Our robotics laboratory studies legged machines that can cross gaps by flying over them. We need a research robot without arms that walks on two legs, has ten powered joints and lifts off on four ducted fans.

1. Quantity: two robots a year.
2. Mass: 17 kg ready to fly. Static thrust must exceed the actual weight by at least 10 %.
3. Size, standing straight with everything fitted: at most 1.0 m wide, 0.5 m deep and 0.95 m high.
4. Flights of 30 s on one charge. The flight supply is 44.4 V nominal, to suit our chargers.
5. It must stand on one leg, stand briefly on the toe of one foot, and hold its legs in any pose under full thrust.
6. Movement from the straight stance: hip 80° forward and back, 50° out sideways and 120° turned out; knee 100° both ways; ankle 40° both ways.
7. Joint speed: 250°/s at hip and knee. The ankle has to react faster, at 600°/s.
8. Our overhead frame has two slings, 800 mm apart, that grip a 16 mm round bar. The robot must hang from them.
9. Our cameras track three 14 mm reflective balls with M3 threads, seen from above.
10. A button on top, a radio command or a lost radio link must each stop joints and fans, even if the main computer has crashed. Releasing the button must not restart anything.
11. Use is indoors, dry, on flat floors, at 10 to 30 °C.
12. Cost aim: €30,000 of parts a robot, and at most €1,000 of tooling in all.
13. The maker is a prototype workshop with machining, sheet-metal, welding, routing and plastics printing. Its suppliers cast, mould, extrude, forge, coat and make circuit boards.

**Design reasoning**

**Thrust sets the budget**

At 17 kg the robot weighs 167 N. Four 90 mm ducted fans of 50 N at 48 V give 200 N, so every gram counts, and the weight may grow to 182 N before the 10 % margin is gone. I use 180 N for the load cases, since wiring tends to grow.

Four fans round the waist would be simplest, but they would steer only by changing their thrust, which ducted fans do slowly. With two fans in the feet, the ankle joints I need anyway also aim the thrust. The other two stand ahead of and behind the waist, 292 mm apart, on two rails. At 44.4 V a fan of this power draws 48 × 90 / 44.4 = 97 A, so 30 s takes 0.81 A h. Packs of 2.2 A h leave a reserve, and each fan has its own 44.4 V supply.

The price is a fan at the end of each leg. Full thrust across a leg, at the 468 mm from hip roll to ankle, gives 50 × 0.468 = 23.4 N m. Standing on one leg loads hip roll with about (5.7 kg × 0.10 m + 6 kg × 0.21 m) × 9.81 = 18 N m, from estimated masses. I ask for 24 N m held and 30 N m peak.

**A short thigh and a long shank**

Thigh and shank together are 377 mm. Equal links would put the ankle 188 mm below the knee, but the foot fan's packs are 105 mm long and start 85 mm below it, so they would end past the ankle. I make the thigh 105 mm and the shank 272 mm. Two 87 mm motors then lie side by side in the thigh with 18 mm between them. With the hip over the ankle, the knee is never more than 105 mm off the line of weight: 180 × 0.105 = 19 N m.

**One drive, used eight times**

Hip roll, yaw, pitch and knee share one module: a flat outrunner of 1.83 N m and a 50:1 strain-wave gear. At 70 % efficiency, 30 N m needs 0.86 N m from the motor, and 2550 rpm gives 306°/s. A size 14 gear has a catalogue repeated peak of about 18 N m, which is too little. Size 17 bears 26 N m as its mean, 34 repeatedly and 70 for a moment. If the driver's 14 A limit failed, the motor could give 64 N m, or over the 70 if the gear is more than 77 % efficient, so a second current limit is needed.

Housed gear units would save work but cost and weigh more. I buy the cup sets and house them in three turned aluminium pieces. The gear's base sits in a groove cut in the same set-up as the shaft bearing's seat, so no printed face sets the alignment.

Roll, pitch and knee each have a second bearing opposite the gear. Yaw hangs on its crossed roller bearing alone. That bearing holds 2.14 kN × 34.7 mm / 2 = 37 N m in tilt, against the same 18 or so on one leg, but about 34 with a leg held out under thrust, so yaw needs a stronger or a second bearing. The hip yoke is bent from 6 mm aluminium; milling the same U from solid would turn most of the block into chips.

**The ankle**

Standing on one toe, 135 mm ahead of the axis, takes 180 × 0.135 = 24 N m. A servo actuator of 9 N m rated and 18 peak can't do that directly, and beside the fan it would widen the foot. It sits high on the shank and drives the foot through a 28:50 toothed belt, which gives 16 N m rated, 32 peak and 820°/s. At the peak the belt pulls 18 / 0.0223 = 807 N, so it is a 15 mm wide high-torque type. The limits of belt and printed teeth have yet to be checked against that. Four rollers press on its back, and two of them are adjustable.

**Sheet, print and a little metal**

Two robots a year and €1,000 of tooling rule out moulds and castings. The flat structure is routed from phenolic laminate, 2 to 5 mm thick. Aluminium sheet is nearly twice as dense. Carbon sheet would be stiffer, but costs more and conducts next to open wiring. Brackets, covers and feet are printed in ABS, the ankle bracket on its side, so that its step lies in the layers. Where screws carry torque into laminate or ABS at knee and roll, steel sleeves let them clamp metal on metal. The pulleys are PA12 printed from powder, for true teeth. Aluminium is kept for gear housings, keel and its pads, yokes, hubs, stops, rollers and forks.

At the waist, a 142 mm milled keel joins a front and a rear plate. Four printed corner blocks hold the fan rails and a stack of decks for packs and electronics. The two front blocks also hold a 900 mm carbon tube, 16 mm across, for the slings. Hung from it, the tube sees 90 N × 333 mm over a section modulus of 275 mm³, or 109 MPa.

**Leads and the stop circuit**

A lead that crosses a joint off its axis is stretched at one end of the range. At hip pitch and knee the leads therefore cross on the axis, in loops that bow outward, and P-clips above and below the knee keep the pull off the terminals. At hip yaw they lie in a slack loop.

A latching relay feeds both leg relays and the relays in the four throttle lines. Button, radio command or lost link drops it, and only a fresh arming command sets it again. I left contactors out of the 44.4 V supplies for their mass, but a failed speed controller could then keep its fan running, so each supply must get one that the latch drops. Room for them on the shanks is still to be checked.

**Building and servicing it**

Gears are built first, then each module on its plate. The rear plate takes the roll modules, and cradles with the yaw modules follow, then keel, front plate and yokes. Each foot goes into its shank and each shank onto its thigh before the leg is hung in its yoke. Fan frame, decks and harness come last. The thigh's driver hides the outer pivots of hip and knee, so it goes on after the leg and comes off first. Ankle hub, foot pulley and inner arch are reamed together and replaced only as a set.

**Against the brief**

The model below doesn't yet have the contactors, the cell alarms, the fans' winding for 55 N, the second current limit, the left safety cord and the stronger bearings for yaw and the hip pivots. They hold up its release, as does the open question of hip roll's drive.

- Ten joints, four fans, 44.4 V: met.
- Two a year: met; no piece needs a mould or die.
- Mass: missed. My tally is about 17.7 kg before wiring. Some 16 m of supply and motor leads at 50 g a metre, the signal leads and four contactors of about 0.2 kg each add roughly 1.8 kg. May it weigh up to 20 kg? The load cases then rise by 196 / 180, or 9 %, which the drives bear in standing (knee 21 of 24 N m, ankle 26 of 32).
- Thrust margin: missed at 44.4 V, where the fans give about 200 × (44.4 / 48)² = 171 N. They must be wound for 55 N each at that voltage; then it is 220 / 196 = 1.12 at 20 kg. That leaves 2 % for losses at mounts and shanks, so the fitted thrust must be measured. Each fan then draws about 97 × 1.1¹·⁵ = 112 A, over the plugs' 90 A and near the speed controllers' 120; both have to be tried at that current before the winding is ordered.
- Size: met, at 900 mm wide over the tube, 402 deep and 862 high over the button, within 1000, 500 and 950.
- 30 s flight: 112 A takes 0.93 of the 2.2 A h; pack heat and voltage are to be tested.
- One leg, one toe: within the drives' torque, but not with the feet pointing forward. The weight then acts at the robot's middle, 100 mm inward of the standing hip, and the foot reaches only 46 mm that way. That leg has to be turned out by about 90° and leaned in under the weight. The toe stand exceeds the ankle's rated torque, so it must be short; to be tested.
- Legs in any pose under thrust: missed at one extreme. With a leg straight out sideways, turned out by 90° and its fan pressing it down, 55 × sin 45° × 0.468 = 18 N m add to about 16 of the leg's weight, wiring and contactor included. While the leg is held still, the gear's friction helps the motor, which needs at most 34 / 50 = 0.68 N m, against 24 / (50 × 0.7) = 0.69 rated. Bending the knee 20° upward makes it 55 × (0.196 × sin 65° + 0.272 × sin 45°) + 15 = 35 N m, over that rating and the gear's 34, so hip roll needs a larger drive. Or may such poses be barred? Raising the leg from there would take more than the 30 N m peak, so the controller lowers that fan's thrust first.
- Movement: hip roll 90° (50 asked), yaw 135° (120), knee ±110° (100) and ankle ±45° (40) are met. Hip pitch reaches ±90° (80) with a straight knee; swung back with the knee bent, the shank meets the roll motor sooner. From 60° of roll the tube pushes the leads aside, and past 75° it must be drawn out.
- Speed: met by the drives' ratings, 306 and 820°/s against 250 and 600.
- Slings: the 16 mm bar fits and ends 50 mm past each. The safety cord wound round its right half ends 62 mm short of that sling's middle; one turn more would run 34 mm past it. It must be led to the sling, and the left half needs one too, to hold if the bar breaks. No turn is added over the hip, where the yaw cover swings close beneath the bar. The strength of bar and blocks, also in catching a fall, is to be tested. The bar lies 36.5 mm ahead of the leg axes, so the robot may hang at a lean.
- Tracking balls: met; three of 14 mm, on M3 screws, open above.
- Stop: missed for the fans. Without the contactors, they stop only if their speed controllers obey the grounded throttle line. Relays cut the joints' supply without the computer; to be tested. A contactor that breaks 112 A at the full packs' 50.4 V has to be chosen, and a place found for it on each shank and, twice, at the waist.
- Environment: dry rooms suit the open motors and wiring; motor temperatures at 30 °C are to be tested.
- Cost: not costed; parts and tooling still need quotes. Routed sheet, prints without moulds, bare gear sets and one repeated drive serve it.

Some weak spots stay open. No joint has a brake, so the robot must hang before power is cut. A stop cuts it at any moment, so the slings must stay on whenever the robot is powered; roll then ends at 75°. Can your frame follow every flight? The packs have no protection boards, only fuses and low-voltage cut-offs. Each must get a cell alarm, for which a place by its balance lead has to be found. A fireproof box to charge them in must come with the robot; it isn't listed yet. With every drive at rated load, the legs draw 45 A each and empty the 1.3 A h joint pack in 52 s. Full torque against a hip stop puts 30 / 0.035 = 857 N on a pivot bearing rated at 850 N static, so a stronger one is needed. A fast run into a stop could ratchet the gear, so the controller must slow each joint before the end of its range and let none run past it.

design.py (build123d, millimetres) builds the pieces and their assembly, and ends with product, the parts list, where each made piece names the folder of its shop programs. Part 1 of 5:

FILE: design.py
"""An armless biped with ten joints that lifts off on four ducted fans."""

import math
from collections import defaultdict

from build123d import *


# The robot faces -y and its left leg is at +x. Heights are those of the straight, standing robot.
# On a leg, u runs down the link from its upper joint, v across it, and w outward from the robot's middle.

# ---- axes and pose
HIP_X = 100
ROLL_Z, PITCH_Z, KNEE_Z, ANKLE_Z = 568, 477, 372, 100
THIGH, SHANK = PITCH_Z - KNEE_Z, KNEE_Z - ANKLE_Z
HIP_BEND, ANKLE_BEND = 35, 14.4
KNEE_BEND = HIP_BEND + ANKLE_BEND
CROUCH = THIGH * (1 - math.cos(math.radians(HIP_BEND))) + SHANK * (1 - math.cos(math.radians(ANKLE_BEND)))

# ---- holes
M3_CLEAR, M4_CLEAR = 3.4, 4.5
M3_CLOSE, M4_CLOSE = 3.2, 4.2  # where screws need a close fit
M3_SINK = 6.8  # ISO 10642
M2_INSERT, M3_INSERT, M4_INSERT = 3, 4, 5  # heat-set inserts
PUSH = 0.2  # clearance of a push fit in a printed piece
ST29_CLEAR, ST29_PILOT = 3.2, 2.3  # thread-forming screws 2.9
ST22_CLEAR, ST22_PILOT = 2.5, 1.7  # thread-forming screws 2.2
LEAD_IN = 0.4
DOWEL_D, DOWEL_L = 6, 10  # centres a link on a gear's output; it is tapped, so that a screw draws it out again
PIN_D, PIN_L, PIN_DEPTH, PIN_HOLE = 4, 10, 6, 8  # locating dowels ISO 2338 in reamed holes
SLIP_PLAY = 0.02  # dowels h8 slide into the outputs of gears and actuators, so that no press loads their bearings
PILOT_PLAY = 0.03
BEARING_BORE, BEARING_D, BEARING_W, BEARING_FLANGE = 6, 13, 5, 15  # flanged ball bearing F686
YOKE_BEARING_D, YOKE_BEARING_W, YOKE_BEARING_FLANGE = 17, 6, (19, 1.2)  # flanged ball bearing F606: the hip's pivot bears the push of the hip stops
SEAT_GRIP, METAL_GRIP, SHAFT_GRIP = 0.03, 0.01, 0.005  # interference: seats in laminate or ABS and drawn cups; ball bearings in metal (N7); the ankle's hub (k5)
BEARING_SEAT, YOKE_SEAT = BEARING_D - SEAT_GRIP, YOKE_BEARING_D - METAL_GRIP
SHOULDER_D, SHOULDER_L, HIP_SHOULDER_L, SHOULDER_THREAD = 5.98, 10, 12, 9.5  # shoulder screws ISO 7379, 6 f9, M5
PIVOT_GAP, PIVOT_PLAY = 1, 0.5  # a pivot's bearing floats on the shoulder: its room to the bush, and to the screw's head
BUSH_D, BUSH_L = 10, 13.5  # the steel bush in which a shoulder screw seats
BUSH_STEP = SHOULDER_L - PIVOT_PLAY - BEARING_W - PIVOT_GAP


def circle_of(count, diameter, start=0):
    return [(diameter / 2 * math.cos(a := math.radians(start + 360 * k / count)), diameter / 2 * math.sin(a)) for k in range(count)]


def four(x, y, about=0):
    return [(about + i * x, j * y) for i in (-1, 1) for j in (-1, 1)]


def pairs(*points):
    return [(x, j * y) for x, y in points for j in (-1, 1)]


def both_sides(half):
    """A whole outline from the half at positive y."""
    return half + [(p[0], -p[1], *p[2:]) for p in reversed(half) if p[1]]


CENTRE = [(0, 0)]

# ---- joint module: z runs from the output to the motor, z = 0 is the gear's side of the motor plate
PLATE_T = 4
GEAR_RATIO, GEAR_OUT_D, GEAR_OUT_Z = 50, 33, -42
SPLINE_D, SPLINE_W, SPLINE_BORE, SET_HOLE = 60, 6.5, 43.3, 3.5  # strain-wave cup set of size 17
CUP_D, CUP_L, CUP_BOSS_D, CUP_BOSS_T, CUP_BORE, CUP_ROOM = 42.4, 21.4, 27.2, 3.6, 11, 45  # its flexspline, and the bore that this turns in
SPLINE_HOLES, CUP_SCREWS = circle_of(12, 54, 15), circle_of(6, 19)
GEAR_SCREWS, GEAR_WASHER = SPLINE_HOLES[1::3], (6, 0.5)  # four of the spline's screws hold the seat too
SPLINE_SCREWS = [p for p in SPLINE_HOLES if p not in GEAR_SCREWS]
CUP_Z, CUP_RING_T, CUP_PILOT = -33, 2, 3  # the cup's boss is clamped on the output by a steel ring
SPLINE_Z = CUP_Z + CUP_L
BASE_Z, BASE_BORE, BASE_RELIEF, BASE_WEB, BASE_RECESS = SPLINE_Z + SPLINE_W, 32, 1, 2, 8  # the stator's screws are sunk in the base, under the spline
GEAR_PILOT_D, GEAR_PILOT, GROOVE_BORE, GROOVE_DEPTH = 36, 1.5, 26, 1.7  # the base is centred in a groove round the plate's bearing
GROOVE_D = GEAR_PILOT_D + PILOT_PLAY
BASE_PINS, BASE_PIN_L, BASE_PIN_Z, BASE_PIN_SEAT = circle_of(4, 52, 30), 8, -4.5, PIN_D - METAL_GRIP  # which pass the torque to the plate
CASE_WALL, CASE_TOP, CASE_FLANGE_Z, CASE_END = 1.2, -1, -16.5, -41.3
CASE_D, CASE_TUBE_D = SPLINE_D + 2 * CASE_WALL, CUP_ROOM + 2 * CASE_WALL
CROSS_BORE, CROSS_D, CROSS_W, CROSS_PITCH, CROSS_Z = 30, 41, 5, 34.7, -40  # crossed roller bearing RAU3005
CROSS_SHOULDER, CROSS_LIP, OUTPUT_COLLAR = 37, 34, 1.2  # the case's shoulder and the lip that keeps the grease in; the output's collar
OUTPUT_RING, CASE_RING, RING_PLAY = (29.2, 33.2, 0.6), (37.2, 42.2, 0.8), 0.1  # spiral retaining rings in their grooves: bore, diameter, thickness
OUTPUT_SCREWS = circle_of(6, 21, 30)
SEAT_AF, SEAT_BODY, SEAT_BORE = 63, 51, CASE_TUBE_D + 0.6  # to go round the gear's case
SEAT_SCREW_Z, SEAT_COLLAR_Z, SEAT_END = -25, -27, -38
SEAT_HEADS, SEAT_WAY = (6.2, 3.3), 8  # the pockets for the heads of the spline's screws, and the slot in each side
SEAT_PINS, PIN_SEAT = four(24, 14), PIN_D - SEAT_GRIP  # which pass the yaw gear's torque to the cradle
SEAT_RIBS, SEAT_RIB_T = (-9, 9), 3
SEAT_CORNER_R = 32.3  # the collar's corners are bevelled to this, where the hip clip passes
SLEEVE_D, SLEEVE_L = 6, 12  # steel sleeves round the screws of the roll output
SWITCH_AT = (9, -23)  # the proximity switch's screw: across the seat, and along it
SWITCH_L, SWITCH_W, SWITCH_H, SWITCH_NOSE, SWITCH_SEAT = 27, 10, 6, 18, 4  # the nose passes 1 mm from its target
TARGET_R, FLAG_T = 34, 0.5  # steel targets, where the driven link isn't metal
MOTOR_D, MOTOR_TOP = 87, 30
STATOR_SCREWS = circle_of(4, 50)
ROTOR_SCREWS = circle_of(4, 23, 45)
FLANGE_SCREWS, CARRIER_SCREWS = ROTOR_SCREWS[::2], ROTOR_SCREWS[1::2]
HUB_D, SHAFT_FLANGE, CARRIER_T, MAGNET_TOP = 30, 3, 2, 40
SHAFT_D, SHAFT_TIP_D, SHAFT_PILOT_D, SHAFT_PLAY = 8, 5, 10, 0.02
SHAFT_FLOAT = 0.5  # the shaft slides in the plate's bearing, with its shoulder so far above it: only the motor's bearings locate it
WAVE_D, WAVE_HUB_D = 41, 18.8
WAVE_TOP, WAVE_END = -1.5, SPLINE_Z  # the wave generator is clamped between a step of the shaft and an end screw
SHAFT_PILOT_Z, SHAFT_SHOULDER_Z, SHAFT_END_Z = 27, PLATE_T + 1 + SHAFT_FLOAT, WAVE_END + 0.5
SHAFT_FLAT, SHAFT_FLAT_L = 2.1, WAVE_TOP - SHAFT_END_Z  # the flat that drives it
END_SCREW, END_THREAD, END_WASHER = 2.5, 6.5, (8, 0.5)
MAGNET_D, MAGNET_H = 6, 2.5
ENCODER, BOARD_T, ENCODER_BACK, ENCODER_HOLE = 28, 1.6, 44, 2.4
ENCODER_SCREWS = four(11, 11)
COVER_D, COVER_WALL, COVER_TOP, COVER_LIP = 95, 3, 29, 37
COVER_FLAT = 45.5  # roll covers and rear plate let the knee's motor pass beneath
VENT_ZS, VENT_W, VENT_ARC = (13, 21), 4, 95
COVER_SCREWS = circle_of(4, 82, 45)
BRIDGE_SCREWS, BRIDGE_FOOT = four(41, 7), 4.5
YAW_PLATE_D, YAW_SKIRT_Z = 90, 0

# ---- waist
FRONT_Y, FRONT_T = -51, 5  # the front plate's inner face
REAR_Y = 91  # the rear plate's inner face
WAIST_Y = (FRONT_Y + REAR_Y) / 2
YAW_PLATE_Z = ROLL_Z + 20
TOWER_X, TOWER_Z = 54, 671
KEEL_L, KEEL_W, KEEL_H, KEEL_WEB, KEEL_END, KEEL_TAB = REAR_Y - FRONT_Y, 40, 58, 8, 8, 17
KEEL_SCREWS, KEEL_PINS = four(15, 20), pairs((0, 20))
KEEL_PAD_H, KEEL_PAD_T, KEEL_PAD_NOTCH = 17, 2, (10, 3)
FRONT_SLOTS, FRONT_SLOT = [(-40, 38), (40, 38)], (21, 4)
POWER_L, POWER_W, POWER_GAP, POWER_HOLE = 116, 56, 6, 3.2
POWER_SCREWS = four(54, 24)
POWER_PADS = {"pack": (-45, 4), "right": (43, -14), "left": (43, 14), "stop board": (-44, -14)}
PACK_PITCH, LEG_PITCH = 14, 12  # of the pads that the leads are soldered into
IMU_SCREWS = [(-22, 0), (22, 0)]
BLOCK_X, BLOCK_W, BLOCK_D, BLOCK_Z = 40, 27, 29, 623  # inner face, width, depth, underside
BLOCK_YS = (FRONT_Y + BLOCK_D / 2, REAR_Y - BLOCK_D / 2)
BLOCK_SCREWS = [(47, 652), (47, 665)]
TUBE_D, TUBE_BORE, TUBE_L, TUBE_Z = 16, 12, 900, 635
COLLAR_D, COLLAR_W, COLLAR_FLAT = 34, 8, 14.4  # clamp collars between the blocks, their flats on the front plate, keep the tube from sliding and turning
RAIL_X, RAIL_T, RAIL_H, RAIL_Z, RAIL_END = 59, 4, 20, 656, 20
FAN_YS, FAN_LIP_Z = (-125, 167), 688
MOUNT_SCREWS = (-13, 0, 13)

# ---- ducted fan: z = 0 at the lip
FAN_BORE, FAN_D, FAN_LIP_D, FAN_MOTOR_D = 90, 93, 110, 44
FAN_BAND_Z, FAN_HOUSING_Z, FAN_END_Z, FAN_MOTOR_Z, FAN_TAIL_Z = -11, -40, -73, -100, -148
LUG_T, LUG_R, LUG_TOP, LUG_HOLE_R, LUG_HOLES, EAR_T = 3, 59, -45, 54.5, (-49, -59, -69), 5
LUG_BOLTS = [(i * LUG_HOLE_R, z) for i in (-1, 1) for z in LUG_HOLES]

# ---- cage: x across, y from the waist's middle
BASE_DECK_T, DECK_T = 2.5, 4  # the upper decks take a palm's blow on the stop button
POST_LENGTHS = (40, 50, 55)
BASE_DECK_Z = TOWER_Z
LOWER_DECK_Z = BASE_DECK_Z + BASE_DECK_T + POST_LENGTHS[0]
MIDDLE_DECK_Z = LOWER_DECK_Z + DECK_T + POST_LENGTHS[1]
TOP_DECK_Z = MIDDLE_DECK_Z + DECK_T + POST_LENGTHS[2]
LOW_POSTS, MIDDLE_POSTS, TOP_POSTS = four(RAIL_X + RAIL_T / 2, WAIST_Y - BLOCK_YS[0]), four(79, 30), four(75, 40)
CONTROLLER_SCREWS, CONTROLLER_GAP = four(38.5, 25), 10
STOP_BOARD_L, STOP_BOARD_W, STOP_BOARD_Y, STOP_BOARD_GAP = 96, 36, 48, 10  # behind the controller
STOP_BOARD_SCREWS = four(35, 14)
STOP_SOCKETS = {"front fan": (-44, 4.5), "right foot fan": (-44, -4.5), "rear fan": (44, 4.5), "left foot fan": (44, -4.5), "power": (-14, 13), "button": (14, 13),
                "controller": (-22, -13.5), "throttles": (0, -13.5), "receiver": (22, -13.5)}
RECEIVER, RECEIVER_AT = (20, 32, 7), (57, 10)
CAGE_PACK, CAGE_STRAP_X = (135, 48, 50), 55
JOINT_PACK, JOINT_PACK_AT, JOINT_STRAP_XS = (75, 35, 40), (-8, -27), (-34, 0)
JOINT_PLUG_AT = (20, JOINT_PACK_AT[1] - JOINT_PACK[1] / 2, JOINT_PACK[2] / 2)  # the balance plug lies on the pack's front
ESC, ESC_X, ESC_TIE_YS = (75, 46, 24), 84, (-20, 20)
STRAP_W, STRAP_T, SLOT_W = 20, 1.5, 4
STOP_Y, STOP_HOLE, STOP_TRAVEL, STOP_DEPTH = -72, 22.3, 4, 58  # panel hole of a 22 mm push button
MARKERS = [(-42, -42), (42, -42), (-16, 40)]

XT60, XT90 = (32, 16, 8, 4.2), (42, 21, 10, 5.2)  # a mated pair: length, width, height, and its leads
BULLETS = (32, 7, 4.7)  # a fan lead's plug in its sleeve: length, diameter, lead
FUSE = (44, 8, 12, 5.2)  # in each fan's supply
TIE_W, TIE_T = 4.8, 1.2
TIE_Y, TIE_LEADS = -12, 8.4  # a tie under the keel takes the pull of the legs' leads

# ---- yoke and thigh
INNER_W, OUTER_W, CHEEK_T = 44, 151, 5  # where the cheeks of yoke and shank begin
YOKE_W, YOKE_T, YOKE_TOP, YOKE_SHOULDER, YOKE_SLOPE, YOKE_BEND_R = 40, 6, YAW_PLATE_Z + GEAR_OUT_Z - PITCH_Z, 16, 60, 6
YOKE_HALF = OUTER_W + YOKE_T - HIP_X
YOKE_WINDOWS, YOKE_WINDOW, YOKE_WINDOW_R = pairs((26, 9)), (20, 8), 2.5  # height above the pitch axis, across
SHOULDER_WINDOW = (14, 8)  # two more in the middle of the inner shoulder
THIGH_IN_W = INNER_W + CHEEK_T - GEAR_OUT_Z
THIGH_OUT_W = THIGH_IN_W + ENCODER_BACK
THIGH_HALF, THIGH_END, THIGH_WAIST = 41, 40, 35
THIGH_POSTS = four(THIGH / 2 + 34, 34, THIGH / 2)
LADDER_SCREWS, LADDER_L, LADDER_RAIL = four(10.5, 30, THIGH / 2), 57, (3, 5)
LADDER_V, LADDER_EYE = THIGH_WAIST + LADDER_RAIL[0], (23, 10)  # the rear ladder leads the motors' cables through an eye
COOLER, COOLER_T, COOLER_SCREWS = 40, 10, four(16, 16, THIGH / 2)
BOSS_D, BOSS_L, THRUST_BORE, THRUST_D, THRUST_T = 40, 11, 20, 35, 4
DRIVER_L, DRIVER_W, DRIVER_SCREWS = 140, 50, four(66, 21)
TRAY_U, TRAY_POST, TRAY_T, TRAY_BOSS = 50, 20, 6, 4
TRAY_SCREWS = four(15, 18)
THIGH_CLIP, SHANK_CLIP = (12, 10, 1.2, 4.4, 14), (13, 12, 1.4, 5.3, 14.5)  # P-clips above and below the knee: bundle, width, thickness, hole, from hole to bundle
P_CLIP_BEND, P_CLIP_GAP = 1, 0.2  # the inner radius of a P-clip's upper leg, and the gap between its legs
TRAY_EAR, TRAY_EAR_D, THIGH_CLIP_POST, SHANK_CLIP_POST = (0, 29.5), 9, 20, 12  # they stand on posts, over the drivers
PITCH_RANGE, HIP_OVERRUN = 90, 0.5  # so far past its range, the yoke's cheek meets a stop on the outer thigh plate: 860 N at 30 N m
HIP_STOP_V, HIP_STOP_W, HIP_STOP_FOOT, HIP_STOP_END = LADDER_SCREWS[1][1], 10, 7, 58
HIP_STOP_US, HIP_STOP_THREAD = (26, THIGH / 2), 8  # two M4 screws; one of the ladder's passes between them
KNEE_RANGE, KNEE_OVERRUN = 110, 2  # so far past its range, a nose of the saddle meets the ladder on the inner thigh plate's edge: 460 N at 30 N m
KNEE_STOP = (60, 70)  # from the knee, up the thigh
CLIP_SCREWS, CLIP_FOOT, CLIP_L, CLIP_H, CLIP_SLIT, CLIP_SLIT_W = pairs((0, 14.5)), 3, 18, 13, 5, 2.5
CLIP_WAY, CLIP_RECESS = 9.5, 11.5  # from its middle: the side of the cables' way, and the back of a screw's recess
HIP_TIE = (CLIP_SLIT + CLIP_SLIT_W / 2, CLIP_L / 2 + 12), (1.5, CLIP_H)  # holds the leg's leads across the clip's lower edge: along the clip, above the yoke

# ---- shank
ACTUATOR_U, ACTUATOR_D, ACTUATOR_L, ACTUATOR_CAP = 90, 98, 31, 7.5
ACTUATOR_SCREWS, ACTUATOR_OUT_SCREWS = circle_of(8, 85, 22.5), circle_of(3, 28)
ACTUATOR_SEAM = 22
ACTUATOR_PLUG, ACTUATOR_PLUG_U = (7, 12, 8), 65  # on the cap; plug and leads stay 60 from the knee, and the thigh plates' corners sweep 54
KNEE_SLEEVE_D, KNEE_RING_D, KNEE_RING_BORE, KNEE_RING_T = 7, 31, 10, 2  # the knee's screws clamp a steel ring on steel sleeves, which key the plate
KNEE_SLEEVE_SEAT = KNEE_SLEEVE_D - SEAT_GRIP
DRIVE_PINS, DRIVE_PIN_L, DRIVE_PIN_DEPTH = circle_of(3, 28, 60), 16, 5
DRIVE_PIN_SEAT, DRIVE_PIN_POSITION = PIN_D + PILOT_PLAY, 0.04  # the pulley's holes leave room for the scatter of the actuator's
KNEE_NECK = [(20, 21), (40, 25.5)]  # where the outer shank plate widens
SADDLE_SCREWS = [p for p in ACTUATOR_SCREWS if abs(p[1]) > abs(p[0])]
BELT_PITCH, BELT_W, BELT_TEETH, BELT_MID_W = 5, 15, 115, 31  # 5MGT, 575 long: 800 N at the ankle's peak torque
BELT_BACK, BELT_LAND = 1.17, 0.57  # from the pitch line
DRIVE_TEETH, FOOT_TEETH, PULLEY_W, PULLEY_SCREW_Z = 28, 50, 21, 13
FIXED_IDLER, SLIDING_IDLER, ROLLER_D = (155, 23), (215, 20), 14
BELT_COVER_W, BELT_COVER_T = 17, 2
BELT_ROOM = INNER_W - BELT_COVER_W - BELT_COVER_T
TENSION_V, TENSION_D, TENSION_L = 35, 10, 24
FORK_W, FORK_BACK, FORK_THROAT, FORK_CHEEK, FORK_R = 14, 12, 8, 2.5, 6  # the belt pushes a sliding roller with 500 N at most
FORK_GAP, FORK_WASHER = BELT_ROOM - 2 * FORK_CHEEK, (9, 0.8)
TENSION_BOLTS = [(SLIDING_IDLER[0] + i * 7.5, j * (TENSION_V + TENSION_D / 2)) for i in (-1, 1) for j in (-1, 1)]
HUB_BORE, HUB_BEARING_D, HUB_BEARING_W, HUB_FLANGE_D, HUB_L = 30, 42, 7, 36, 10.5  # flanged bearing F6806
HUB_SEAT = HUB_BEARING_D - SEAT_GRIP
HUB_SCREWS, HUB_PILOT, HUB_NOSE, HUB_NOSE_D, HUB_GRIP = circle_of(4, 20), 8, 3.5, 29.9, 9
HUB_PINS, HUB_PIN_D, HUB_PIN_L = circle_of(4, 20, 45), 5, 30  # dowels carry the torque through pulley, hub and arch, which are reamed together and marked as a set
LEG_PACK, PACK_U, PACK_W, HOLDER_HALF, HOLDER_TOP, STRAP_U = (105, 35, 46), 85, 94, 18, 69, 150
HOLDER_SCREWS, HOLDER_FLOAT = pairs((73, 7), (177, 7)), 3.5  # the outer plate finds its place on the two pivots
DUCT_V, DUCT_RIB = (4, 15.2), 4  # the foot fan draws air down past both faces of the speed controller
HOLDER_WEB, SHANK_TIE_WS, SHANK_TIE_LEADS = 8, (106, 128), 5  # two ties round the web between the ducts hold the actuator's leads
SHANK_DRIVER_U, SHANK_DRIVER_POST = 109, 20
BRACKET_U, BRACKET_PAD, BRACKET_T = 201, 8, 6
THRUST_RIM_BORE, THRUST_RIM_H = THRUST_D + 0.6, 2.5  # a rim on the bracket keeps the thrust bearing's outer washer centred while the pivot floats
BRACKET_SCREWS, BRACKET_PINS, BRACKET_CLIP_U = four(8, 7, BRACKET_U), pairs((BRACKET_U + 5, 18)), BRACKET_U - 4
ANKLE_SWITCH_U, ANKLE_SWITCH_PAD, ANKLE_TARGET_Z = 231, 4, 4

# ---- foot: y and z from the floor under the ankle
FOOT_X, FOOT_HALF, ARCH_T, FOOT_FAN_Z = 109, 51, 4, 127
BRACKET_W = FOOT_X + FOOT_HALF + ARCH_T + BOSS_L + 1
ARCH_TOP_R, ARCH_END, ARCH_FOOT_Z, ARCH_SPAN, ARCH_RISE = 20, 104, 17, 82, 68
CLAMP_SCREWS = [(j * 29, z) for j in (-1, 1) for z in (72, 82)]
TOE_SCREWS, INSTEP_SCREWS = [(-97, 24), (-86, 24)], [(-69, 49), (-50, 68)]
HEEL_SCREWS = [(-y, z) for y, z in TOE_SCREWS]
INSTEP_AT, INSTEP_SLOPE, INSTEP_L, INSTEP_T = (-70.5, 69.5), 45, 58, 4
TOE_TIP, TOE_BACK, TOE_H, HEEL_END = -135, -88, 21, 120
TOE_ROUND, TOE_LIP = 40, (52, 4)  # its round front is cut off flat, under a lip
EAR_W, LEDGE = 10, (ARCH_SPAN - 1, ARCH_END)  # the arches stand on ledges of toe and heel


# ================================================================ features

def rod(d, z0, z1, at=CENTRE, on=Plane.XY, mode=Mode.ADD):
    with Locations(*[on * Pos(x, y, (z0 + z1) / 2) for x, y in at]):
        Cylinder(d / 2, abs(z1 - z0), mode=mode)


def holes(d, z0, z1, at=CENTRE, on=Plane.XY):
    rod(d, z0, z1, at, on, Mode.SUBTRACT)


def lead_in(d, z, way, at=CENTRE, on=Plane.XY):
    """Chamfers the mouth at z of holes that open toward way."""
    radii = (d / 2, d / 2 + LEAD_IN)[::way]
    with Locations(*[on * Pos(x, y, z - way * LEAD_IN / 2) for x, y in at]):
        Cone(*radii, LEAD_IN, mode=Mode.SUBTRACT)


def block(xs, ys, zs, mode=Mode.ADD, at=CENTRE):
    with Locations(*[(sum(xs) / 2 + x, sum(ys) / 2 + y, sum(zs) / 2) for x, y in at]):
        Box(*(abs(b - a) for a, b in (xs, ys, zs)), mode=mode)


def pocket(xs, ys, zs, at=CENTRE):
    block(xs, ys, zs, Mode.SUBTRACT, at)


def outline(corners, radius=0):
    """A sketch through the corners (x, y) or (x, y, their own radius)."""
    if sum(a[0] * b[1] - b[0] * a[1] for a, b in zip(corners, corners[1:] + corners[:1])) < 0:
        corners = corners[::-1]
    with BuildSketch() as sketch:
        Polygon(*[c[:2] for c in corners], align=None)
        for c in corners:
            if r := (c[2] if len(c) > 2 else radius):
                fillet(sketch.vertices().sort_by_distance((c[0], c[1], 0))[0], r)
    return sketch.sketch


def prism(corners, z0, z1, radius=0, on=Plane.XY, mode=Mode.ADD):
    extrude(on.offset(z0) * outline(corners, radius), z1 - z0, dir=on.z_dir, mode=mode)


def window(corners, z0, z1, radius=2, on=Plane.XY):
    prism(corners, z0, z1, radius, on, Mode.SUBTRACT)


def slots(length, width, z0, z1, at, turn=0, on=Plane.XY, radius=None):
    with BuildSketch(on.offset(z0)) as sketch:
        with Locations(*at):
            if radius:
                RectangleRounded(length, width, radius, rotation=turn)
            else:
                SlotOverall(length, width, rotation=turn)
    extrude(sketch.sketch, z1 - z0, dir=on.z_dir, mode=Mode.SUBTRACT)


def turned(profile, mode=Mode.ADD, arc=360):
    """Revolves the profile (radius, z) about z."""
    revolve(Plane.XZ * outline(profile), Axis.Z, arc, mode=mode)


def hexagon(flats, z0, z1, at=CENTRE, on=Plane.XY, mode=Mode.ADD):
    for x, y in at:
        prism([(x + a, y + b) for a, b in circle_of(6, flats / math.cos(math.pi / 6))], z0, z1, 0, on, mode)


def octagon(flats):
    return circle_of(8, flats / math.cos(math.pi / 8), 22.5)


def flipped(corners, x=1, y=1):
    return [(x * c[0], y * c[1], *c[2:]) for c in corners]


def moved(points, x=0, y=0):
    return [(p[0] + x, p[1] + y, *p[2:]) for p in points]


SIDE = Plane.YZ  # sketches in y and z, grows along x
FACE = Plane(origin=(0, 0, 0), x_dir=(1, 0, 0), z_dir=(0, -1, 0))  # sketches in x and z, grows along -y


def bearing_seat(d, t, at=CENTRE, mouth=1):
    holes(d, 0, t, at)
    lead_in(d, t if mouth > 0 else 0, mouth, at)


def motor_seat(x=0):
    """A module's place on its plate: the shaft's bearing, the groove for the gear round it, and the holes of screws and dowels."""
    bearing_seat(BEARING_SEAT, PLATE_T, [(x, 0)])
    with BuildSketch() as groove:
        with Locations((x, 0)):
            Circle(GROOVE_D / 2)
            Circle(GROOVE_BORE / 2, mode=Mode.SUBTRACT)
    extrude(groove.sketch, GROOVE_DEPTH, mode=Mode.SUBTRACT)
    holes(M4_CLOSE, 0, PLATE_T, moved(STATOR_SCREWS, x))
    holes(PIN_D, 0, PLATE_T, moved(BASE_PINS, x))



def make_front_plate():
    """x across, y up from the roll axes; z = 0 is the front face."""
    top, end = TOWER_Z - ROLL_Z, 30
    with BuildPart() as plate:
        half = [(HIP_X, -end), (HIP_X, end), (68, 43, 20), (TOWER_X, 43, 6), (TOWER_X, top, 4)]
        prism(half + flipped(half, -1)[::-1], 0, FRONT_T)
        rod(2 * end, 0, FRONT_T, [(-HIP_X, 0), (HIP_X, 0)])
        slots(42, 44, 0, FRONT_T, [(-54, 2), (54, 2)], radius=7)
        slots(28, 18, 0, FRONT_T, CENTRE, radius=8)
        slots(48, 44, 0, FRONT_T, [(0, 68)], radius=8)
        slots(*FRONT_SLOT, 0, FRONT_T, FRONT_SLOTS, radius=1.6)
        holes(M3_CLEAR, 0, FRONT_T, moved(FRONT_SLOTS, 0, 7))
        bearing_seat(BEARING_SEAT, FRONT_T, [(-HIP_X, 0), (HIP_X, 0)])
        holes(M4_CLEAR, 0, FRONT_T, KEEL_SCREWS)
        holes(PIN_D, 0, FRONT_T, KEEL_PINS)
        holes(ST29_CLEAR, 0, FRONT_T, [(i * x, z - ROLL_Z) for x, z in BLOCK_SCREWS for i in (-1, 1)])
    return plate.part


def make_rear_plate():
    """x across, y up from the roll axes."""
    top, end = TOWER_Z - ROLL_Z, COVER_D / 2
    with BuildPart() as plate:
        half = [(30, -32, 30), (HIP_X - 12, -COVER_FLAT), (HIP_X, -COVER_FLAT), (HIP_X, end), (TOWER_X, end, 6), (TOWER_X, top, 4)]
        prism(half + flipped(half, -1)[::-1], 0, PLATE_T)
        rod(COVER_D, 0, PLATE_T, [(-HIP_X, 0), (HIP_X, 0)])
        pocket((-HIP_X - end, HIP_X + end), (-end, -COVER_FLAT), (0, PLATE_T))
        slots(20, 44, 0, PLATE_T, [(-37, 2), (37, 2)], radius=7)
        slots(28, 18, 0, PLATE_T, CENTRE, radius=8)
        slots(64, 44, 0, PLATE_T, [(0, 68)], radius=8)
        for x in (-HIP_X, HIP_X):
            motor_seat(x)
            holes(ST22_CLEAR, 0, PLATE_T, moved(COVER_SCREWS, x))
        holes(M4_CLEAR, 0, PLATE_T, KEEL_SCREWS)
        holes(PIN_D, 0, PLATE_T, KEEL_PINS)
        holes(ST29_CLEAR, 0, PLATE_T, [(i * x, z - ROLL_Z) for x, z in BLOCK_SCREWS for i in (-1, 1)])
    return plate.part


def make_fan_rail():
    with BuildPart() as rail:
        prism(both_sides([(FAN_YS[0] - RAIL_END, RAIL_H / 2), (FAN_YS[1] + RAIL_END, RAIL_H / 2)]), 0, RAIL_T, 2)
        holes(ST29_CLEAR, 0, RAIL_T, [(y + k, 0) for y in FAN_YS for k in MOUNT_SCREWS] + [(y, 0) for y in BLOCK_YS])
    return rail.part


def make_base_deck():
    with BuildPart() as deck:
        prism(both_sides([(-BLOCK_X - BLOCK_W, 66), (BLOCK_X + BLOCK_W, 66)]), 0, BASE_DECK_T, 4)
        slots(56, 34, 0, BASE_DECK_T, CENTRE, radius=6)
        slots(84, 20, 0, BASE_DECK_T, [(0, -47)], radius=6)
        slots(56, 20, 0, BASE_DECK_T, [(0, 47)], radius=6)
        slots(SLOT_W, 9, 0, BASE_DECK_T, moved([RECEIVER_AT], -(RECEIVER[0] + SLOT_W) / 2), radius=1.6)
        holes(M3_CLEAR, 0, BASE_DECK_T, LOW_POSTS + CONTROLLER_SCREWS + moved(STOP_BOARD_SCREWS, 0, STOP_BOARD_Y))
    return deck.part


def make_lower_deck():
    wing = ESC_X + ESC[2] + 8
    with BuildPart() as deck:
        prism(both_sides([(-wing, 36), (-74, 36), (-66, 63), (66, 63), (74, 36), (wing, 36)]), 0, DECK_T, 4)
        slots(84, 40, 0, DECK_T, [(0, 26)], radius=6)
        x, y = JOINT_PACK_AT
        slots(STRAP_W + 4, SLOT_W, 0, DECK_T, [(a, y + j * (JOINT_PACK[1] + SLOT_W) / 2) for a in JOINT_STRAP_XS for j in (-1, 1)], radius=1.6)
        slots(SLOT_W, 9, 0, DECK_T, [(i * a, b) for i in (-1, 1) for a in (ESC_X - SLOT_W / 2, ESC_X + ESC[2] + SLOT_W / 2) for b in ESC_TIE_YS], radius=1.6)
        holes(M3_CLEAR, 0, DECK_T, LOW_POSTS + MIDDLE_POSTS)
    return deck.part


def make_middle_deck():
    with BuildPart() as deck:
        prism(both_sides([(-85, 44), (-70, 57), (70, 57), (85, 44)]), 0, DECK_T, 4)
        slots(70, 28, 0, DECK_T, pairs((0, 24)), radius=6)
        slots(STRAP_W + 4, SLOT_W, 0, DECK_T, four(CAGE_STRAP_X, CAGE_PACK[1] + SLOT_W / 2), radius=1.6)
        holes(M3_CLEAR, 0, DECK_T, MIDDLE_POSTS + TOP_POSTS)
    return deck.part


def make_top_deck():
    with BuildPart() as deck:
        half = [(82, 47), (82, -47), (62, -50), (68, -68, 5), (54, -72, 5), (40, -54), (20, -54), (20, STOP_Y - 19, 17)]
        prism(half + flipped(half, -1)[::-1], 0, DECK_T, 4)
        slots(50, 42, 0, DECK_T, [(-34, 11), (34, 11)], radius=8)
        holes(STOP_HOLE, 0, DECK_T, [(0, STOP_Y)])
        holes(M3_CLEAR, 0, DECK_T, TOP_POSTS + MARKERS)
    return deck.part


def make_yaw_plate():
    with BuildPart() as plate:
        rod(YAW_PLATE_D, 0, PLATE_T)
        motor_seat()
        holes(ST22_CLEAR, 0, PLATE_T, COVER_SCREWS)
    return plate.part


def thigh_blank():
    """Both thigh plates: square ends, a scallop at each motor, and the holes of standoffs and ladders."""
    end = [(-THIGH_END, THIGH_HALF, 8), (-17, THIGH_HALF, 3), (-9, 31, 10), (9, 31, 10), (17, THIGH_WAIST, 6)]
    prism(both_sides(end + moved(flipped(end, -1), THIGH)[::-1]), 0, PLATE_T)
    holes(M3_CLEAR, 0, PLATE_T, THIGH_POSTS)
    holes(ST29_CLEAR, 0, PLATE_T, LADDER_SCREWS)


def make_inner_thigh_plate():
    with BuildPart() as plate:
        thigh_blank()
        for u in (0, THIGH):
            motor_seat(u)
        holes(COOLER - 4, 0, PLATE_T, [(THIGH / 2, 0)])
        holes(M3_CLEAR, 0, PLATE_T, COOLER_SCREWS)
    return plate.part


def make_outer_thigh_plate():
    with BuildPart() as plate:
        thigh_blank()
        for u in (0, THIGH):
            bearing_seat(BUSH_D, PLATE_T, [(u, 0)])
            holes(ST22_CLEAR, 0, PLATE_T, moved(ENCODER_SCREWS, u))
        slots(46, 26, 0, PLATE_T, [(THIGH / 2, 0)], radius=8)  # lets the cooling air and the leads out
        holes(M3_CLEAR, 0, PLATE_T, moved(TRAY_SCREWS, TRAY_U))
        holes(M4_CLOSE, 0, PLATE_T, pairs(*((u, HIP_STOP_V) for u in HIP_STOP_US)))
    return plate.part


def idler_holes(t):
    holes(M3_CLEAR, 0, t, pairs(FIXED_IDLER) + TENSION_BOLTS)
    slots(M3_CLEAR + 6, M3_CLEAR, 0, t, pairs(SLIDING_IDLER), 90)
    u = (FIXED_IDLER[0] + SLIDING_IDLER[0]) / 2
    for j in (-1, 1):
        window([(u - 20, j * 18), (u - 2, j * 4), (u + 16, j * 18)], 0, t)
    window([(u - 26, -13), (u - 8, 0), (u - 26, 13)], 0, t)
    window([(u + 22, -13), (u + 4, 0), (u + 22, 13)], 0, t)


def cross_bar(half):
    u, v = SLIDING_IDLER[0], TENSION_V + TENSION_D
    return [(u - TENSION_L / 2, half, 5), (u - TENSION_L / 2, v, 4), (u + TENSION_L / 2, v, 4)]


def make_inner_shank_plate():
    with BuildPart() as plate:
        prism(both_sides([(0, 25), (30, 25, 20), (ACTUATOR_U - 28, 41), (ACTUATOR_U + 28, 41), (FIXED_IDLER[0] - 12, 30, 12), *cross_bar(30),
                          (SLIDING_IDLER[0] + TENSION_L / 2, 29, 5), (SHANK, 29)]), 0, CHEEK_T)
        rod(50, 0, CHEEK_T)
        rod(ACTUATOR_D + 2, 0, CHEEK_T, [(ACTUATOR_U, 0)])
        rod(58, 0, CHEEK_T, [(SHANK, 0)])
        holes(KNEE_SLEEVE_SEAT, 0, CHEEK_T, OUTPUT_SCREWS)
        lead_in(KNEE_SLEEVE_SEAT, CHEEK_T, 1, OUTPUT_SCREWS)
        holes(DOWEL_D, 0, CHEEK_T)
        holes(72, 0, CHEEK_T, [(ACTUATOR_U, 0)])
        holes(M3_CLEAR, 0, CHEEK_T, moved(ACTUATOR_SCREWS, ACTUATOR_U))
        for j in (-1, 1):
            window([(20, j * 19), (29, j * 4), (40, j * 21)], 0, CHEEK_T)
        idler_holes(CHEEK_T)
        with Locations((TARGET_R, 0, CHEEK_T)):
            CounterSinkHole(M3_CLEAR / 2, M3_SINK / 2, counter_sink_angle=90)
        bearing_seat(HUB_SEAT, CHEEK_T, [(SHANK, 0)])
    return plate.part


def make_outer_shank_plate():
    """z = 0 is the outer face."""
    with BuildPart() as plate:
        prism(both_sides([(0, 21), *((*p, 30) for p in KNEE_NECK), (BRACKET_U + 14, 25.5, 4)]), 0, CHEEK_T)
        rod(42, 0, CHEEK_T)
        bearing_seat(BEARING_SEAT, CHEEK_T)
        window([(17, 0), (39, -15), (39, 15)], 0, CHEEK_T, 3)
        for u, length in ((56, 20), (126, 86)):  # the speed controller comes out through the long one
            slots(length, 28, 0, CHEEK_T, [(u, 0)], radius=6)
        holes(M3_CLEAR, 0, CHEEK_T, moved(DRIVER_SCREWS, SHANK_DRIVER_U))
        holes(HOLDER_FLOAT, 0, CHEEK_T, HOLDER_SCREWS)
        holes(ST29_CLEAR, 0, CHEEK_T, BRACKET_SCREWS)
        holes(PIN_D, 0, CHEEK_T, BRACKET_PINS)
    return plate.part


def make_belt_cover():
    with BuildPart() as plate:
        prism(both_sides([(FIXED_IDLER[0] - 24, 0, 4), (FIXED_IDLER[0] - 6, 30, 6), *cross_bar(30)]), 0, BELT_COVER_T)
        idler_holes(BELT_COVER_T)
    return plate.part


def make_foot_arch():
    """x fore and aft, y up from the floor. One shape for both sides of both feet."""
    peak = ANKLE_Z + ARCH_TOP_R * math.sqrt(2)
    with BuildPart() as arch:
        with BuildSketch():
            add(outline([(0, peak, ARCH_TOP_R), (ARCH_END, peak - ARCH_END + 3, 5), (ARCH_END, ARCH_FOOT_Z, 5),
                         (-ARCH_END, ARCH_FOOT_Z, 5), (-ARCH_END, peak - ARCH_END + 3, 5)]))
            radius = (ARCH_SPAN ** 2 + (ARCH_RISE - ARCH_FOOT_Z) ** 2) / (2 * (ARCH_RISE - ARCH_FOOT_Z))
            with Locations((0, ARCH_RISE - radius)):
                Circle(radius, mode=Mode.SUBTRACT)
        extrude(amount=ARCH_T)
        holes(ST29_CLEAR, 0, ARCH_T, CLAMP_SCREWS + TOE_SCREWS + HEEL_SCREWS + INSTEP_SCREWS + flipped(INSTEP_SCREWS, -1))
    return arch.part


def make_inner_arch():
    with BuildPart() as arch:
        add(make_foot_arch())
        holes(M4_CLOSE, 0, ARCH_T, moved(HUB_SCREWS, 0, ANKLE_Z))
        holes(HUB_PIN_D, 0, ARCH_T, moved(HUB_PINS, 0, ANKLE_Z))
        holes(HUB_PILOT, 0, ARCH_T, [(0, ANKLE_Z)])
    return arch.part


def make_outer_arch():
    with BuildPart() as arch:
        add(make_foot_arch())
        holes(ST22_CLEAR, 0, ARCH_T, moved(ENCODER_SCREWS, 0, ANKLE_Z))
        bearing_seat(BUSH_D, ARCH_T, [(0, ANKLE_Z)])
    return arch.part


# ================================================================ printed pieces

def seat_inside():
    """The bore for the gear's case, four screw holes, pockets for the heads of the other eight, and the holes for the proximity switch."""
    holes(SEAT_BORE, GEAR_OUT_Z, CASE_FLANGE_Z)
    lead_in(SEAT_BORE, CASE_FLANGE_Z, 1)
    holes(M3_CLEAR, SEAT_SCREW_Z, CASE_FLANGE_Z, GEAR_SCREWS)
    for at, d, zs in ((GEAR_SCREWS, GEAR_WASHER[0] + 0.4, (GEAR_OUT_Z, SEAT_SCREW_Z)), (SPLINE_SCREWS, SEAT_HEADS[0], (CASE_FLANGE_Z - SEAT_HEADS[1], CASE_FLANGE_Z))):
        for x, y in at:  # each recess opens into the bore
            slots(math.hypot(x, y) + d, d, *zs, [(x / 2, y / 2)], math.degrees(math.atan2(y, x)))
    for side in (SIDE, SIDE.rotated((0, 0, 180))):
        holes(ST22_PILOT, SEAT_AF / 2 - 6.5, SEAT_AF / 2, [(j * SWITCH_AT[0], SWITCH_AT[1]) for j in (-1, 1)], side)


def make_gear_seat():
    """A ribbed shell round the gear's case: a collar that carries the proximity switch, and a square body."""
    side = SEAT_BODY / 2
    with BuildPart() as seat:
        prism(both_sides([(-side, side), (side, side)]), SEAT_END, SEAT_COLLAR_Z)
        prism(octagon(SEAT_AF), SEAT_END, SEAT_COLLAR_Z, mode=Mode.INTERSECT)
        prism(octagon(SEAT_AF), SEAT_COLLAR_Z, CASE_FLANGE_Z)
        rib = [(SEAT_AF / 2, SEAT_COLLAR_Z), (side, SEAT_END)]
        for x in SEAT_RIBS:
            prism(rib + flipped(rib, -1)[::-1], x - SEAT_RIB_T / 2, x + SEAT_RIB_T / 2, on=SIDE)
        turned([(0, SEAT_END), (SEAT_CORNER_R, SEAT_END), (SEAT_CORNER_R, SEAT_COLLAR_Z), (SEAT_CORNER_R + CASE_FLANGE_Z - SEAT_COLLAR_Z, CASE_FLANGE_Z), (0, CASE_FLANGE_Z)], Mode.INTERSECT)
        seat_inside()
        for turn in (0, 90):
            window([(i * SEAT_WAY / 2, z) for i, z in ((-1, SEAT_END), (1, SEAT_END), (1, SEAT_COLLAR_Z), (-1, SEAT_COLLAR_Z))], -SEAT_AF, SEAT_AF, 0, SIDE.rotated((0, 0, turn)))
    return seat.part


CRADLE_FRONT, CRADLE_REAR, CRADLE_HUB = FRONT_Y + 1 + PIVOT_GAP, REAR_Y + GEAR_OUT_Z - FLAG_T, 40
CRADLE_AXIS = FACE.shift_origin((0, 0, ROLL_Z - YAW_PLATE_Z))
CRADLE_END, CRADLE_GUSSET, CRADLE_ROOM = ROLL_Z - YAW_PLATE_Z - CRADLE_HUB / 2, (18, 32), 0.6  # the gussets' ends along the roll axis; room to the case's rim and the yaw plate
SLEEVE_SEAT = SLEEVE_D - SEAT_GRIP

def make_hip_cradle():
    """The yaw gear's seat, with a hub to the roll output behind and a hub to the pivot in front."""
    axis, bevel = CRADLE_AXIS, (SEAT_AF - SEAT_BODY) / 2
    plan = [(SEAT_AF / 2, CRADLE_GUSSET[0]), (CRADLE_HUB / 2, CRADLE_GUSSET[1])]
    front = [(SEAT_BODY / 2, CRADLE_END), (SEAT_AF / 2, CRADLE_END + bevel), (SEAT_AF / 2, CASE_FLANGE_Z)]
    with BuildPart() as cradle:
        prism(both_sides(plan + flipped(plan, -1)[::-1]), CRADLE_END, CASE_FLANGE_Z)
        prism(front + flipped(front, -1)[::-1], -CRADLE_REAR, -CRADLE_FRONT, on=FACE, mode=Mode.INTERSECT)
        prism(octagon(CRADLE_HUB), -CRADLE_REAR, -CRADLE_FRONT, on=axis)
        pocket((-CRADLE_HUB, CRADLE_HUB), (CRADLE_FRONT, CRADLE_REAR), (-CRADLE_ROOM, 0))
        holes(CASE_D + CRADLE_ROOM, CASE_FLANGE_Z, 0)
        seat_inside()
        holes(PIN_SEAT, CASE_FLANGE_Z - PIN_HOLE, CASE_FLANGE_Z, SEAT_PINS)
        holes(7.6, SLEEVE_L - CRADLE_REAR, -CRADLE_FRONT, OUTPUT_SCREWS, axis)  # screws and driver reach the roll output through these
        holes(SLEEVE_SEAT, -CRADLE_REAR, 0, OUTPUT_SCREWS, axis)
        holes(DOWEL_D + 0.3, -CRADLE_REAR, DOWEL_L / 2 + 1 - CRADLE_REAR, on=axis)
        holes(BUSH_D, 0, -CRADLE_FRONT, on=axis)
        for i in (-1, 1):
            slots(8, 14, i * 12, i * 21, [(-37, -20)], on=SIDE, radius=2)
            slots(8, 14, i * 17, i * 21, [(37, -20)], on=SIDE, radius=2)
    return cradle.part


def cover_half(bottom):
    """Half a motor cover, at positive y: a slotted wall between two lips."""
    r, inside = COVER_D / 2, COVER_D / 2 - COVER_WALL
    skirt = [(r, bottom, 1.5), (YAW_PLATE_D / 2 + 0.3, bottom), (YAW_PLATE_D / 2 + 0.3, PLATE_T)] if bottom < PLATE_T else [(r, bottom)]
    with BuildPart() as cover:
        turned([(COVER_LIP, PLATE_T), (COVER_LIP, 9), (inside, 9), (inside, 25), (COVER_LIP, 25), (COVER_LIP, COVER_TOP), (r, COVER_TOP, 4), *skirt], arc=180)
        for z in VENT_ZS:
            vent = outline([(inside - 1, z - VENT_W / 2), (r + 1, z - VENT_W / 2), (r + 1, z + VENT_W / 2), (inside - 1, z + VENT_W / 2)])
            revolve(Plane.XZ.rotated((0, 0, 90 - VENT_ARC / 2)) * vent, Axis.Z, VENT_ARC, mode=Mode.SUBTRACT)
            for k in (-1, 1):
                holes(VENT_W, inside - 1, r + 1, [(0, z)], SIDE.rotated((0, 0, 90 + k * VENT_ARC / 2)))
        holes(ST22_PILOT, PLATE_T, 9, COVER_SCREWS)
        holes(M2_INSERT, 25, COVER_TOP, BRIDGE_SCREWS)
        pocket((-r, r), (0, 3), (PLATE_T, 10))  # the motor's leads leave at the seam
    return cover.part


def make_roll_cover():
    with BuildPart() as cover:
        add(cover_half(PLATE_T))
        block((-COVER_FLAT, COVER_FLAT), (0, COVER_D), (0, COVER_TOP), Mode.INTERSECT)
    return cover.part


def make_yaw_cover():
    return cover_half(YAW_SKIRT_Z)


def make_encoder_bridge():
    under = ENCODER_BACK - 6.5
    with BuildPart() as bridge:
        half = [(45, COVER_TOP), (45, under), (38, ENCODER_BACK)]
        prism(half + flipped(half, -1)[::-1], -ENCODER / 2, ENCODER / 2, on=FACE)
        window([(-34, COVER_TOP), (34, COVER_TOP), (34, under - 3), (31, under), (-31, under), (-34, under - 3)], -ENCODER, ENCODER, 0, FACE)
        prism(both_sides([(-45, 11), (-41, ENCODER / 2), (41, ENCODER / 2), (45, 11)]), COVER_TOP, ENCODER_BACK, mode=Mode.INTERSECT)
        pocket((-ENCODER / 2 - 0.2, ENCODER / 2 + 0.2), (-ENCODER, ENCODER), (ENCODER_BACK - BOARD_T, ENCODER_BACK))
        slots(46, 16, under, ENCODER_BACK, CENTRE, radius=2)
        holes(ST22_PILOT, under, ENCODER_BACK, ENCODER_SCREWS)
        holes(ST22_CLEAR, COVER_TOP, ENCODER_BACK, BRIDGE_SCREWS)
        holes(5, COVER_TOP + BRIDGE_FOOT, ENCODER_BACK, BRIDGE_SCREWS)
        slots(7, 7, -45, 45, [(0, COVER_TOP)], on=SIDE, radius=2)  # a notch for leads in each foot
    return bridge.part


def make_magnet_carrier():
    base = MOTOR_TOP + SHAFT_FLANGE
    with BuildPart() as carrier:
        turned([(0, base), (HUB_D / 2, base), (HUB_D / 2, base + CARRIER_T), (6, base + CARRIER_T), (5, base + CARRIER_T + 1), (5, MAGNET_TOP), (0, MAGNET_TOP)])
        holes(MAGNET_D + PUSH, MAGNET_TOP - MAGNET_H, MAGNET_TOP)
        holes(M3_CLOSE, base, base + CARRIER_T, CARRIER_SCREWS)
        holes(14, base, base + CARRIER_T, [(1.25 * x, 1.25 * y) for x, y in FLANGE_SCREWS])  # two screws clamp the steel flange alone
    return carrier.part


def pivot_boss(step):
    """Stands on a plate at z = 0, where its bush centres it; step: the ankle's, with a pilot for the needle thrust bearing and a hole for the switch's target."""
    face, pilot, seat = BOSS_L - PIVOT_GAP, (THRUST_BORE - PUSH) / 2, BOSS_L + 1 - THRUST_T
    shoulder = [(BOSS_D / 2, seat), (pilot, seat), (pilot, BOSS_L + 0.4), (8.2, BOSS_L + 0.4), (8.2, face)] if step else [(BOSS_D / 2, face - 1), (BOSS_D / 2 - 1, face)]
    with BuildPart() as boss:
        turned([(BUSH_D / 2, 0), (BOSS_D / 2, 0), *shoulder, (BUSH_D / 2, face)])
        holes(ST22_PILOT, 0, 6.5 if step else 8.5, ENCODER_SCREWS)
        if step:
            pocket((-BOSS_D, 0.5 - BOSS_D / 2), (-BOSS_D, BOSS_D), (0, seat))
            holes(ST29_PILOT, -BOSS_D / 2, 11 - BOSS_D / 2, [(0, ANKLE_TARGET_Z)], SIDE)
    return boss.part


def make_pivot_boss():
    return pivot_boss(False)


def make_ankle_boss():
    return pivot_boss(True)


def make_thigh_ladder():
    """Two rails on the edges of the thigh plates and two rungs between the plates; x from the thigh's middle."""
    top, screws = ENCODER_BACK + PLATE_T, [(u - THIGH / 2, v) for u, v in LADDER_SCREWS if v > 0]
    with BuildPart() as ladder:
        for z in (0, top - LADDER_RAIL[1]):
            block((-LADDER_L / 2, LADDER_L / 2), (THIGH_WAIST, LADDER_V), (z, z + LADDER_RAIL[1]))
        block((-3, 3), (26.5, LADDER_V), (PLATE_T, ENCODER_BACK), at=[(x, 0) for x, _ in screws])
        holes(ST29_PILOT, PLATE_T, PLATE_T + 10, screws)
        holes(ST29_PILOT, ENCODER_BACK - 10, ENCODER_BACK, screws)
    return ladder.part


def make_rear_ladder():
    top, half, out, wall = ENCODER_BACK + PLATE_T, LADDER_EYE[0] / 2, LADDER_V + LADDER_EYE[1], 2
    with BuildPart() as ladder:
        add(make_thigh_ladder())
        prism([(-half, LADDER_V), (half, LADDER_V), (half, out, 4), (-half, out, 4)], top - LADDER_RAIL[1], top)
        window([(wall - half, LADDER_V, 0), (half - wall, LADDER_V, 0), (half - wall, out - wall), (wall - half, out - wall)], top - LADDER_RAIL[1], top)
    return ladder.part


def make_driver_tray():
    with BuildPart() as tray:
        prism(both_sides([(-DRIVER_L / 2, DRIVER_W / 2), (DRIVER_L / 2, DRIVER_W / 2)]), 0, TRAY_T, 4)
        rod(7, TRAY_T, TRAY_T + TRAY_BOSS, DRIVER_SCREWS)
        block((-TRAY_EAR_D / 2, TRAY_EAR_D / 2), (0, TRAY_EAR[1]), (0, TRAY_T))
        rod(TRAY_EAR_D, 0, TRAY_T, [TRAY_EAR])
        slots(36, 26, 0, TRAY_T, [(-43, 0), (0, 0), (43, 0)], radius=6)
        holes(ST29_PILOT, 0, TRAY_T + TRAY_BOSS, DRIVER_SCREWS)
        holes(M3_CLEAR, 0, TRAY_T, TRAY_SCREWS + [TRAY_EAR])
    return tray.part


def make_cable_clip():
    """A slotted arch; cables run through it along x, or are tied to it through its slots."""
    l = CLIP_L / 2
    with BuildPart() as clip:
        prism([(-18, 0), (18, 0), (18, CLIP_H, 5), (-18, CLIP_H, 5)], -l, l, on=SIDE)
        window([(-CLIP_WAY, 0, 0), (CLIP_WAY, 0, 0), (CLIP_WAY, 10.5), (-CLIP_WAY, 10.5)], -l, l, 3, SIDE)
        slots(14, CLIP_SLIT_W, -18, 18, [(-CLIP_SLIT, CLIP_H), (CLIP_SLIT, CLIP_H)], 90, FACE)
        holes(M3_CLEAR, 0, 15, CLIP_SCREWS)
        for j in (-1, 1):  # the recesses open into the slots
            pocket((-CLIP_SLIT, CLIP_SLIT), (j * CLIP_RECESS, j * 18), (CLIP_FOOT, CLIP_H))
    return clip.part


def make_hip_clip():  # its upper end is cut off level, to pass beneath the roll gear's seat when the leg is turned out and spread
    """The cable clip on the yoke's shoulder; x runs down the slope."""
    l, bevel = CLIP_L / 2, (CLIP_H - CLIP_FOOT) / math.tan(math.radians(YOKE_SLOPE))
    with BuildPart() as clip:
        add(make_cable_clip())
        prism([(0, CLIP_H), (-bevel, CLIP_FOOT), (-bevel, 0), (-l, 0), (-l, CLIP_H)], -18, 18, on=FACE, mode=Mode.SUBTRACT)
        for j in (-1, 1):  # the recesses run out at that end
            pocket((-l, 0), (j * CLIP_RECESS, j * 18), (CLIP_FOOT, CLIP_H))
    return clip.part


SADDLE_W = INNER_W + CHEEK_T + ACTUATOR_L  # the actuator's back
SADDLE_SCREW_W = SADDLE_W + 5


def make_battery_holder():
    """A saddle on the actuator, two walls that carry a pack each, the speed controller in an air duct between them, and two posts to the outer plate.
    The saddle's two noses are the knee's stops; their faces lie flat on the ladder."""
    bottom, outer, saddle = PACK_U + LEG_PACK[0], PACK_W + LEG_PACK[2], (HOLDER_TOP, 2 * ACTUATOR_U - HOLDER_TOP)
    bend = math.radians(KNEE_RANGE + KNEE_OVERRUN)
    face = [(LADDER_V * math.sin(bend) - up * math.cos(bend), LADDER_V * math.cos(bend) + up * math.sin(bend)) for up in KNEE_STOP]
    nose = [(HOLDER_TOP, 30), *face, (PACK_U - 4, 52), (PACK_U - 4, 30)]
    with BuildPart() as holder:
        block(saddle, (-54, 54), (SADDLE_W - 8, PACK_W))
        rod(ACTUATOR_D + 8, SADDLE_W - 8, PACK_W, [(ACTUATOR_U, 0)], mode=Mode.INTERSECT)
        for j in (-1, 1):
            prism(flipped(nose, 1, j), SADDLE_W - 8, THIGH_IN_W + LADDER_RAIL[1])
        holes(ACTUATOR_D + 0.6, SADDLE_W - 8, SADDLE_W, [(ACTUATOR_U, 0)])
        holes(72, SADDLE_W, SADDLE_W + ACTUATOR_CAP + 0.5, [(ACTUATOR_U, 0)])
        block((HOLDER_TOP, bottom), (-HOLDER_HALF, HOLDER_HALF), (PACK_W, outer))
        block((bottom, bottom + 3), (-HOLDER_HALF - 19, HOLDER_HALF + 19), (PACK_W + 3, outer - 3))
        for u in {u for u, _ in HOLDER_SCREWS}:
            block((u - 4, u + 4), (-12, 12), (outer, OUTER_W))
        pocket((HOLDER_TOP + HOLDER_WEB, HOLDER_SCREWS[-1][0] - 4), (-ESC[2] / 2 - 0.2, ESC[2] / 2 + 0.2), (PACK_W, outer))
        pocket((HOLDER_TOP + HOLDER_WEB, HOLDER_SCREWS[-1][0] - 4), (-DUCT_V[1], DUCT_V[1]), (PACK_W + DUCT_RIB, outer - DUCT_RIB))
        for j in (-1, 1):
            pocket((HOLDER_TOP, bottom + 3), (j * DUCT_V[0], j * DUCT_V[1]), (PACK_W + DUCT_RIB + 2, outer - DUCT_RIB - 2))
        holes(ST29_PILOT, OUTER_W - 10, OUTER_W, HOLDER_SCREWS)
        holes(M3_CLEAR, SADDLE_W, PACK_W, moved(SADDLE_SCREWS, ACTUATOR_U))
        holes(6.2, SADDLE_SCREW_W, outer, moved(SADDLE_SCREWS, ACTUATOR_U))
        for way in (1, -1):
            slots(5, 2.5, way * 45, way * 54, [(ACTUATOR_U + i * 7, SADDLE_W - 4) for i in (-1, 1)], on=FACE)
    return holder.part


def make_ankle_bracket():
    """Steps out from the outer shank plate, round the fan's lip, to the ankle pivot."""
    plate, u, half = OUTER_W + CHEEK_T, BRACKET_U, 24
    tail, seat = ANKLE_SWITCH_U + SWITCH_NOSE - SWITCH_L, BRACKET_W - ANKLE_SWITCH_PAD
    with BuildPart() as bracket:
        prism([(u - 14, plate), (u + 14, plate), (u + 35, BRACKET_W), (SHANK + half, BRACKET_W), (SHANK + half, BRACKET_W + BRACKET_T), (u + 29, BRACKET_W + BRACKET_T),
               (u + 12.5, plate + BRACKET_PAD), (u - 14, plate + BRACKET_PAD)], -half, half, on=FACE)
        prism(both_sides([(u - 14, half, 3), (SHANK + half, half, half - 0.5)]), plate, BRACKET_W + BRACKET_T, mode=Mode.INTERSECT)
        block((tail + 6, tail + 22), (-SWITCH_W / 2, SWITCH_W / 2), (seat, BRACKET_W))
        pocket((tail - 1, SHANK), (-SWITCH_W / 2 - 0.3, SWITCH_W / 2 + 0.3), (plate, seat))
        pocket((tail - 8, tail), (-3, 3), (seat - SWITCH_H, BRACKET_W))  # for the switch's lead
        pocket((tail - 3, tail), (-3, 3), (plate, seat))  # and its grommet
        rod(BOSS_D, BRACKET_W - THRUST_RIM_H, BRACKET_W, [(SHANK, 0)])
        holes(THRUST_RIM_BORE, BRACKET_W - THRUST_RIM_H, BRACKET_W, [(SHANK, 0)])
        lead_in(THRUST_RIM_BORE, BRACKET_W - THRUST_RIM_H, -1, [(SHANK, 0)])
        holes(BEARING_SEAT, BRACKET_W, BRACKET_W + BRACKET_T, [(SHANK, 0)])
        holes(ST29_PILOT, plate, plate + BRACKET_PAD, BRACKET_SCREWS + moved(CLIP_SCREWS, BRACKET_CLIP_U))
        holes(PIN_D, plate, plate + BRACKET_PAD, BRACKET_PINS)
        holes(ST22_PILOT, seat, seat + 7, [(ANKLE_SWITCH_U, 0)])
    return bracket.part


def pitch_radius(teeth):
    return teeth * BELT_PITCH / (2 * math.pi)
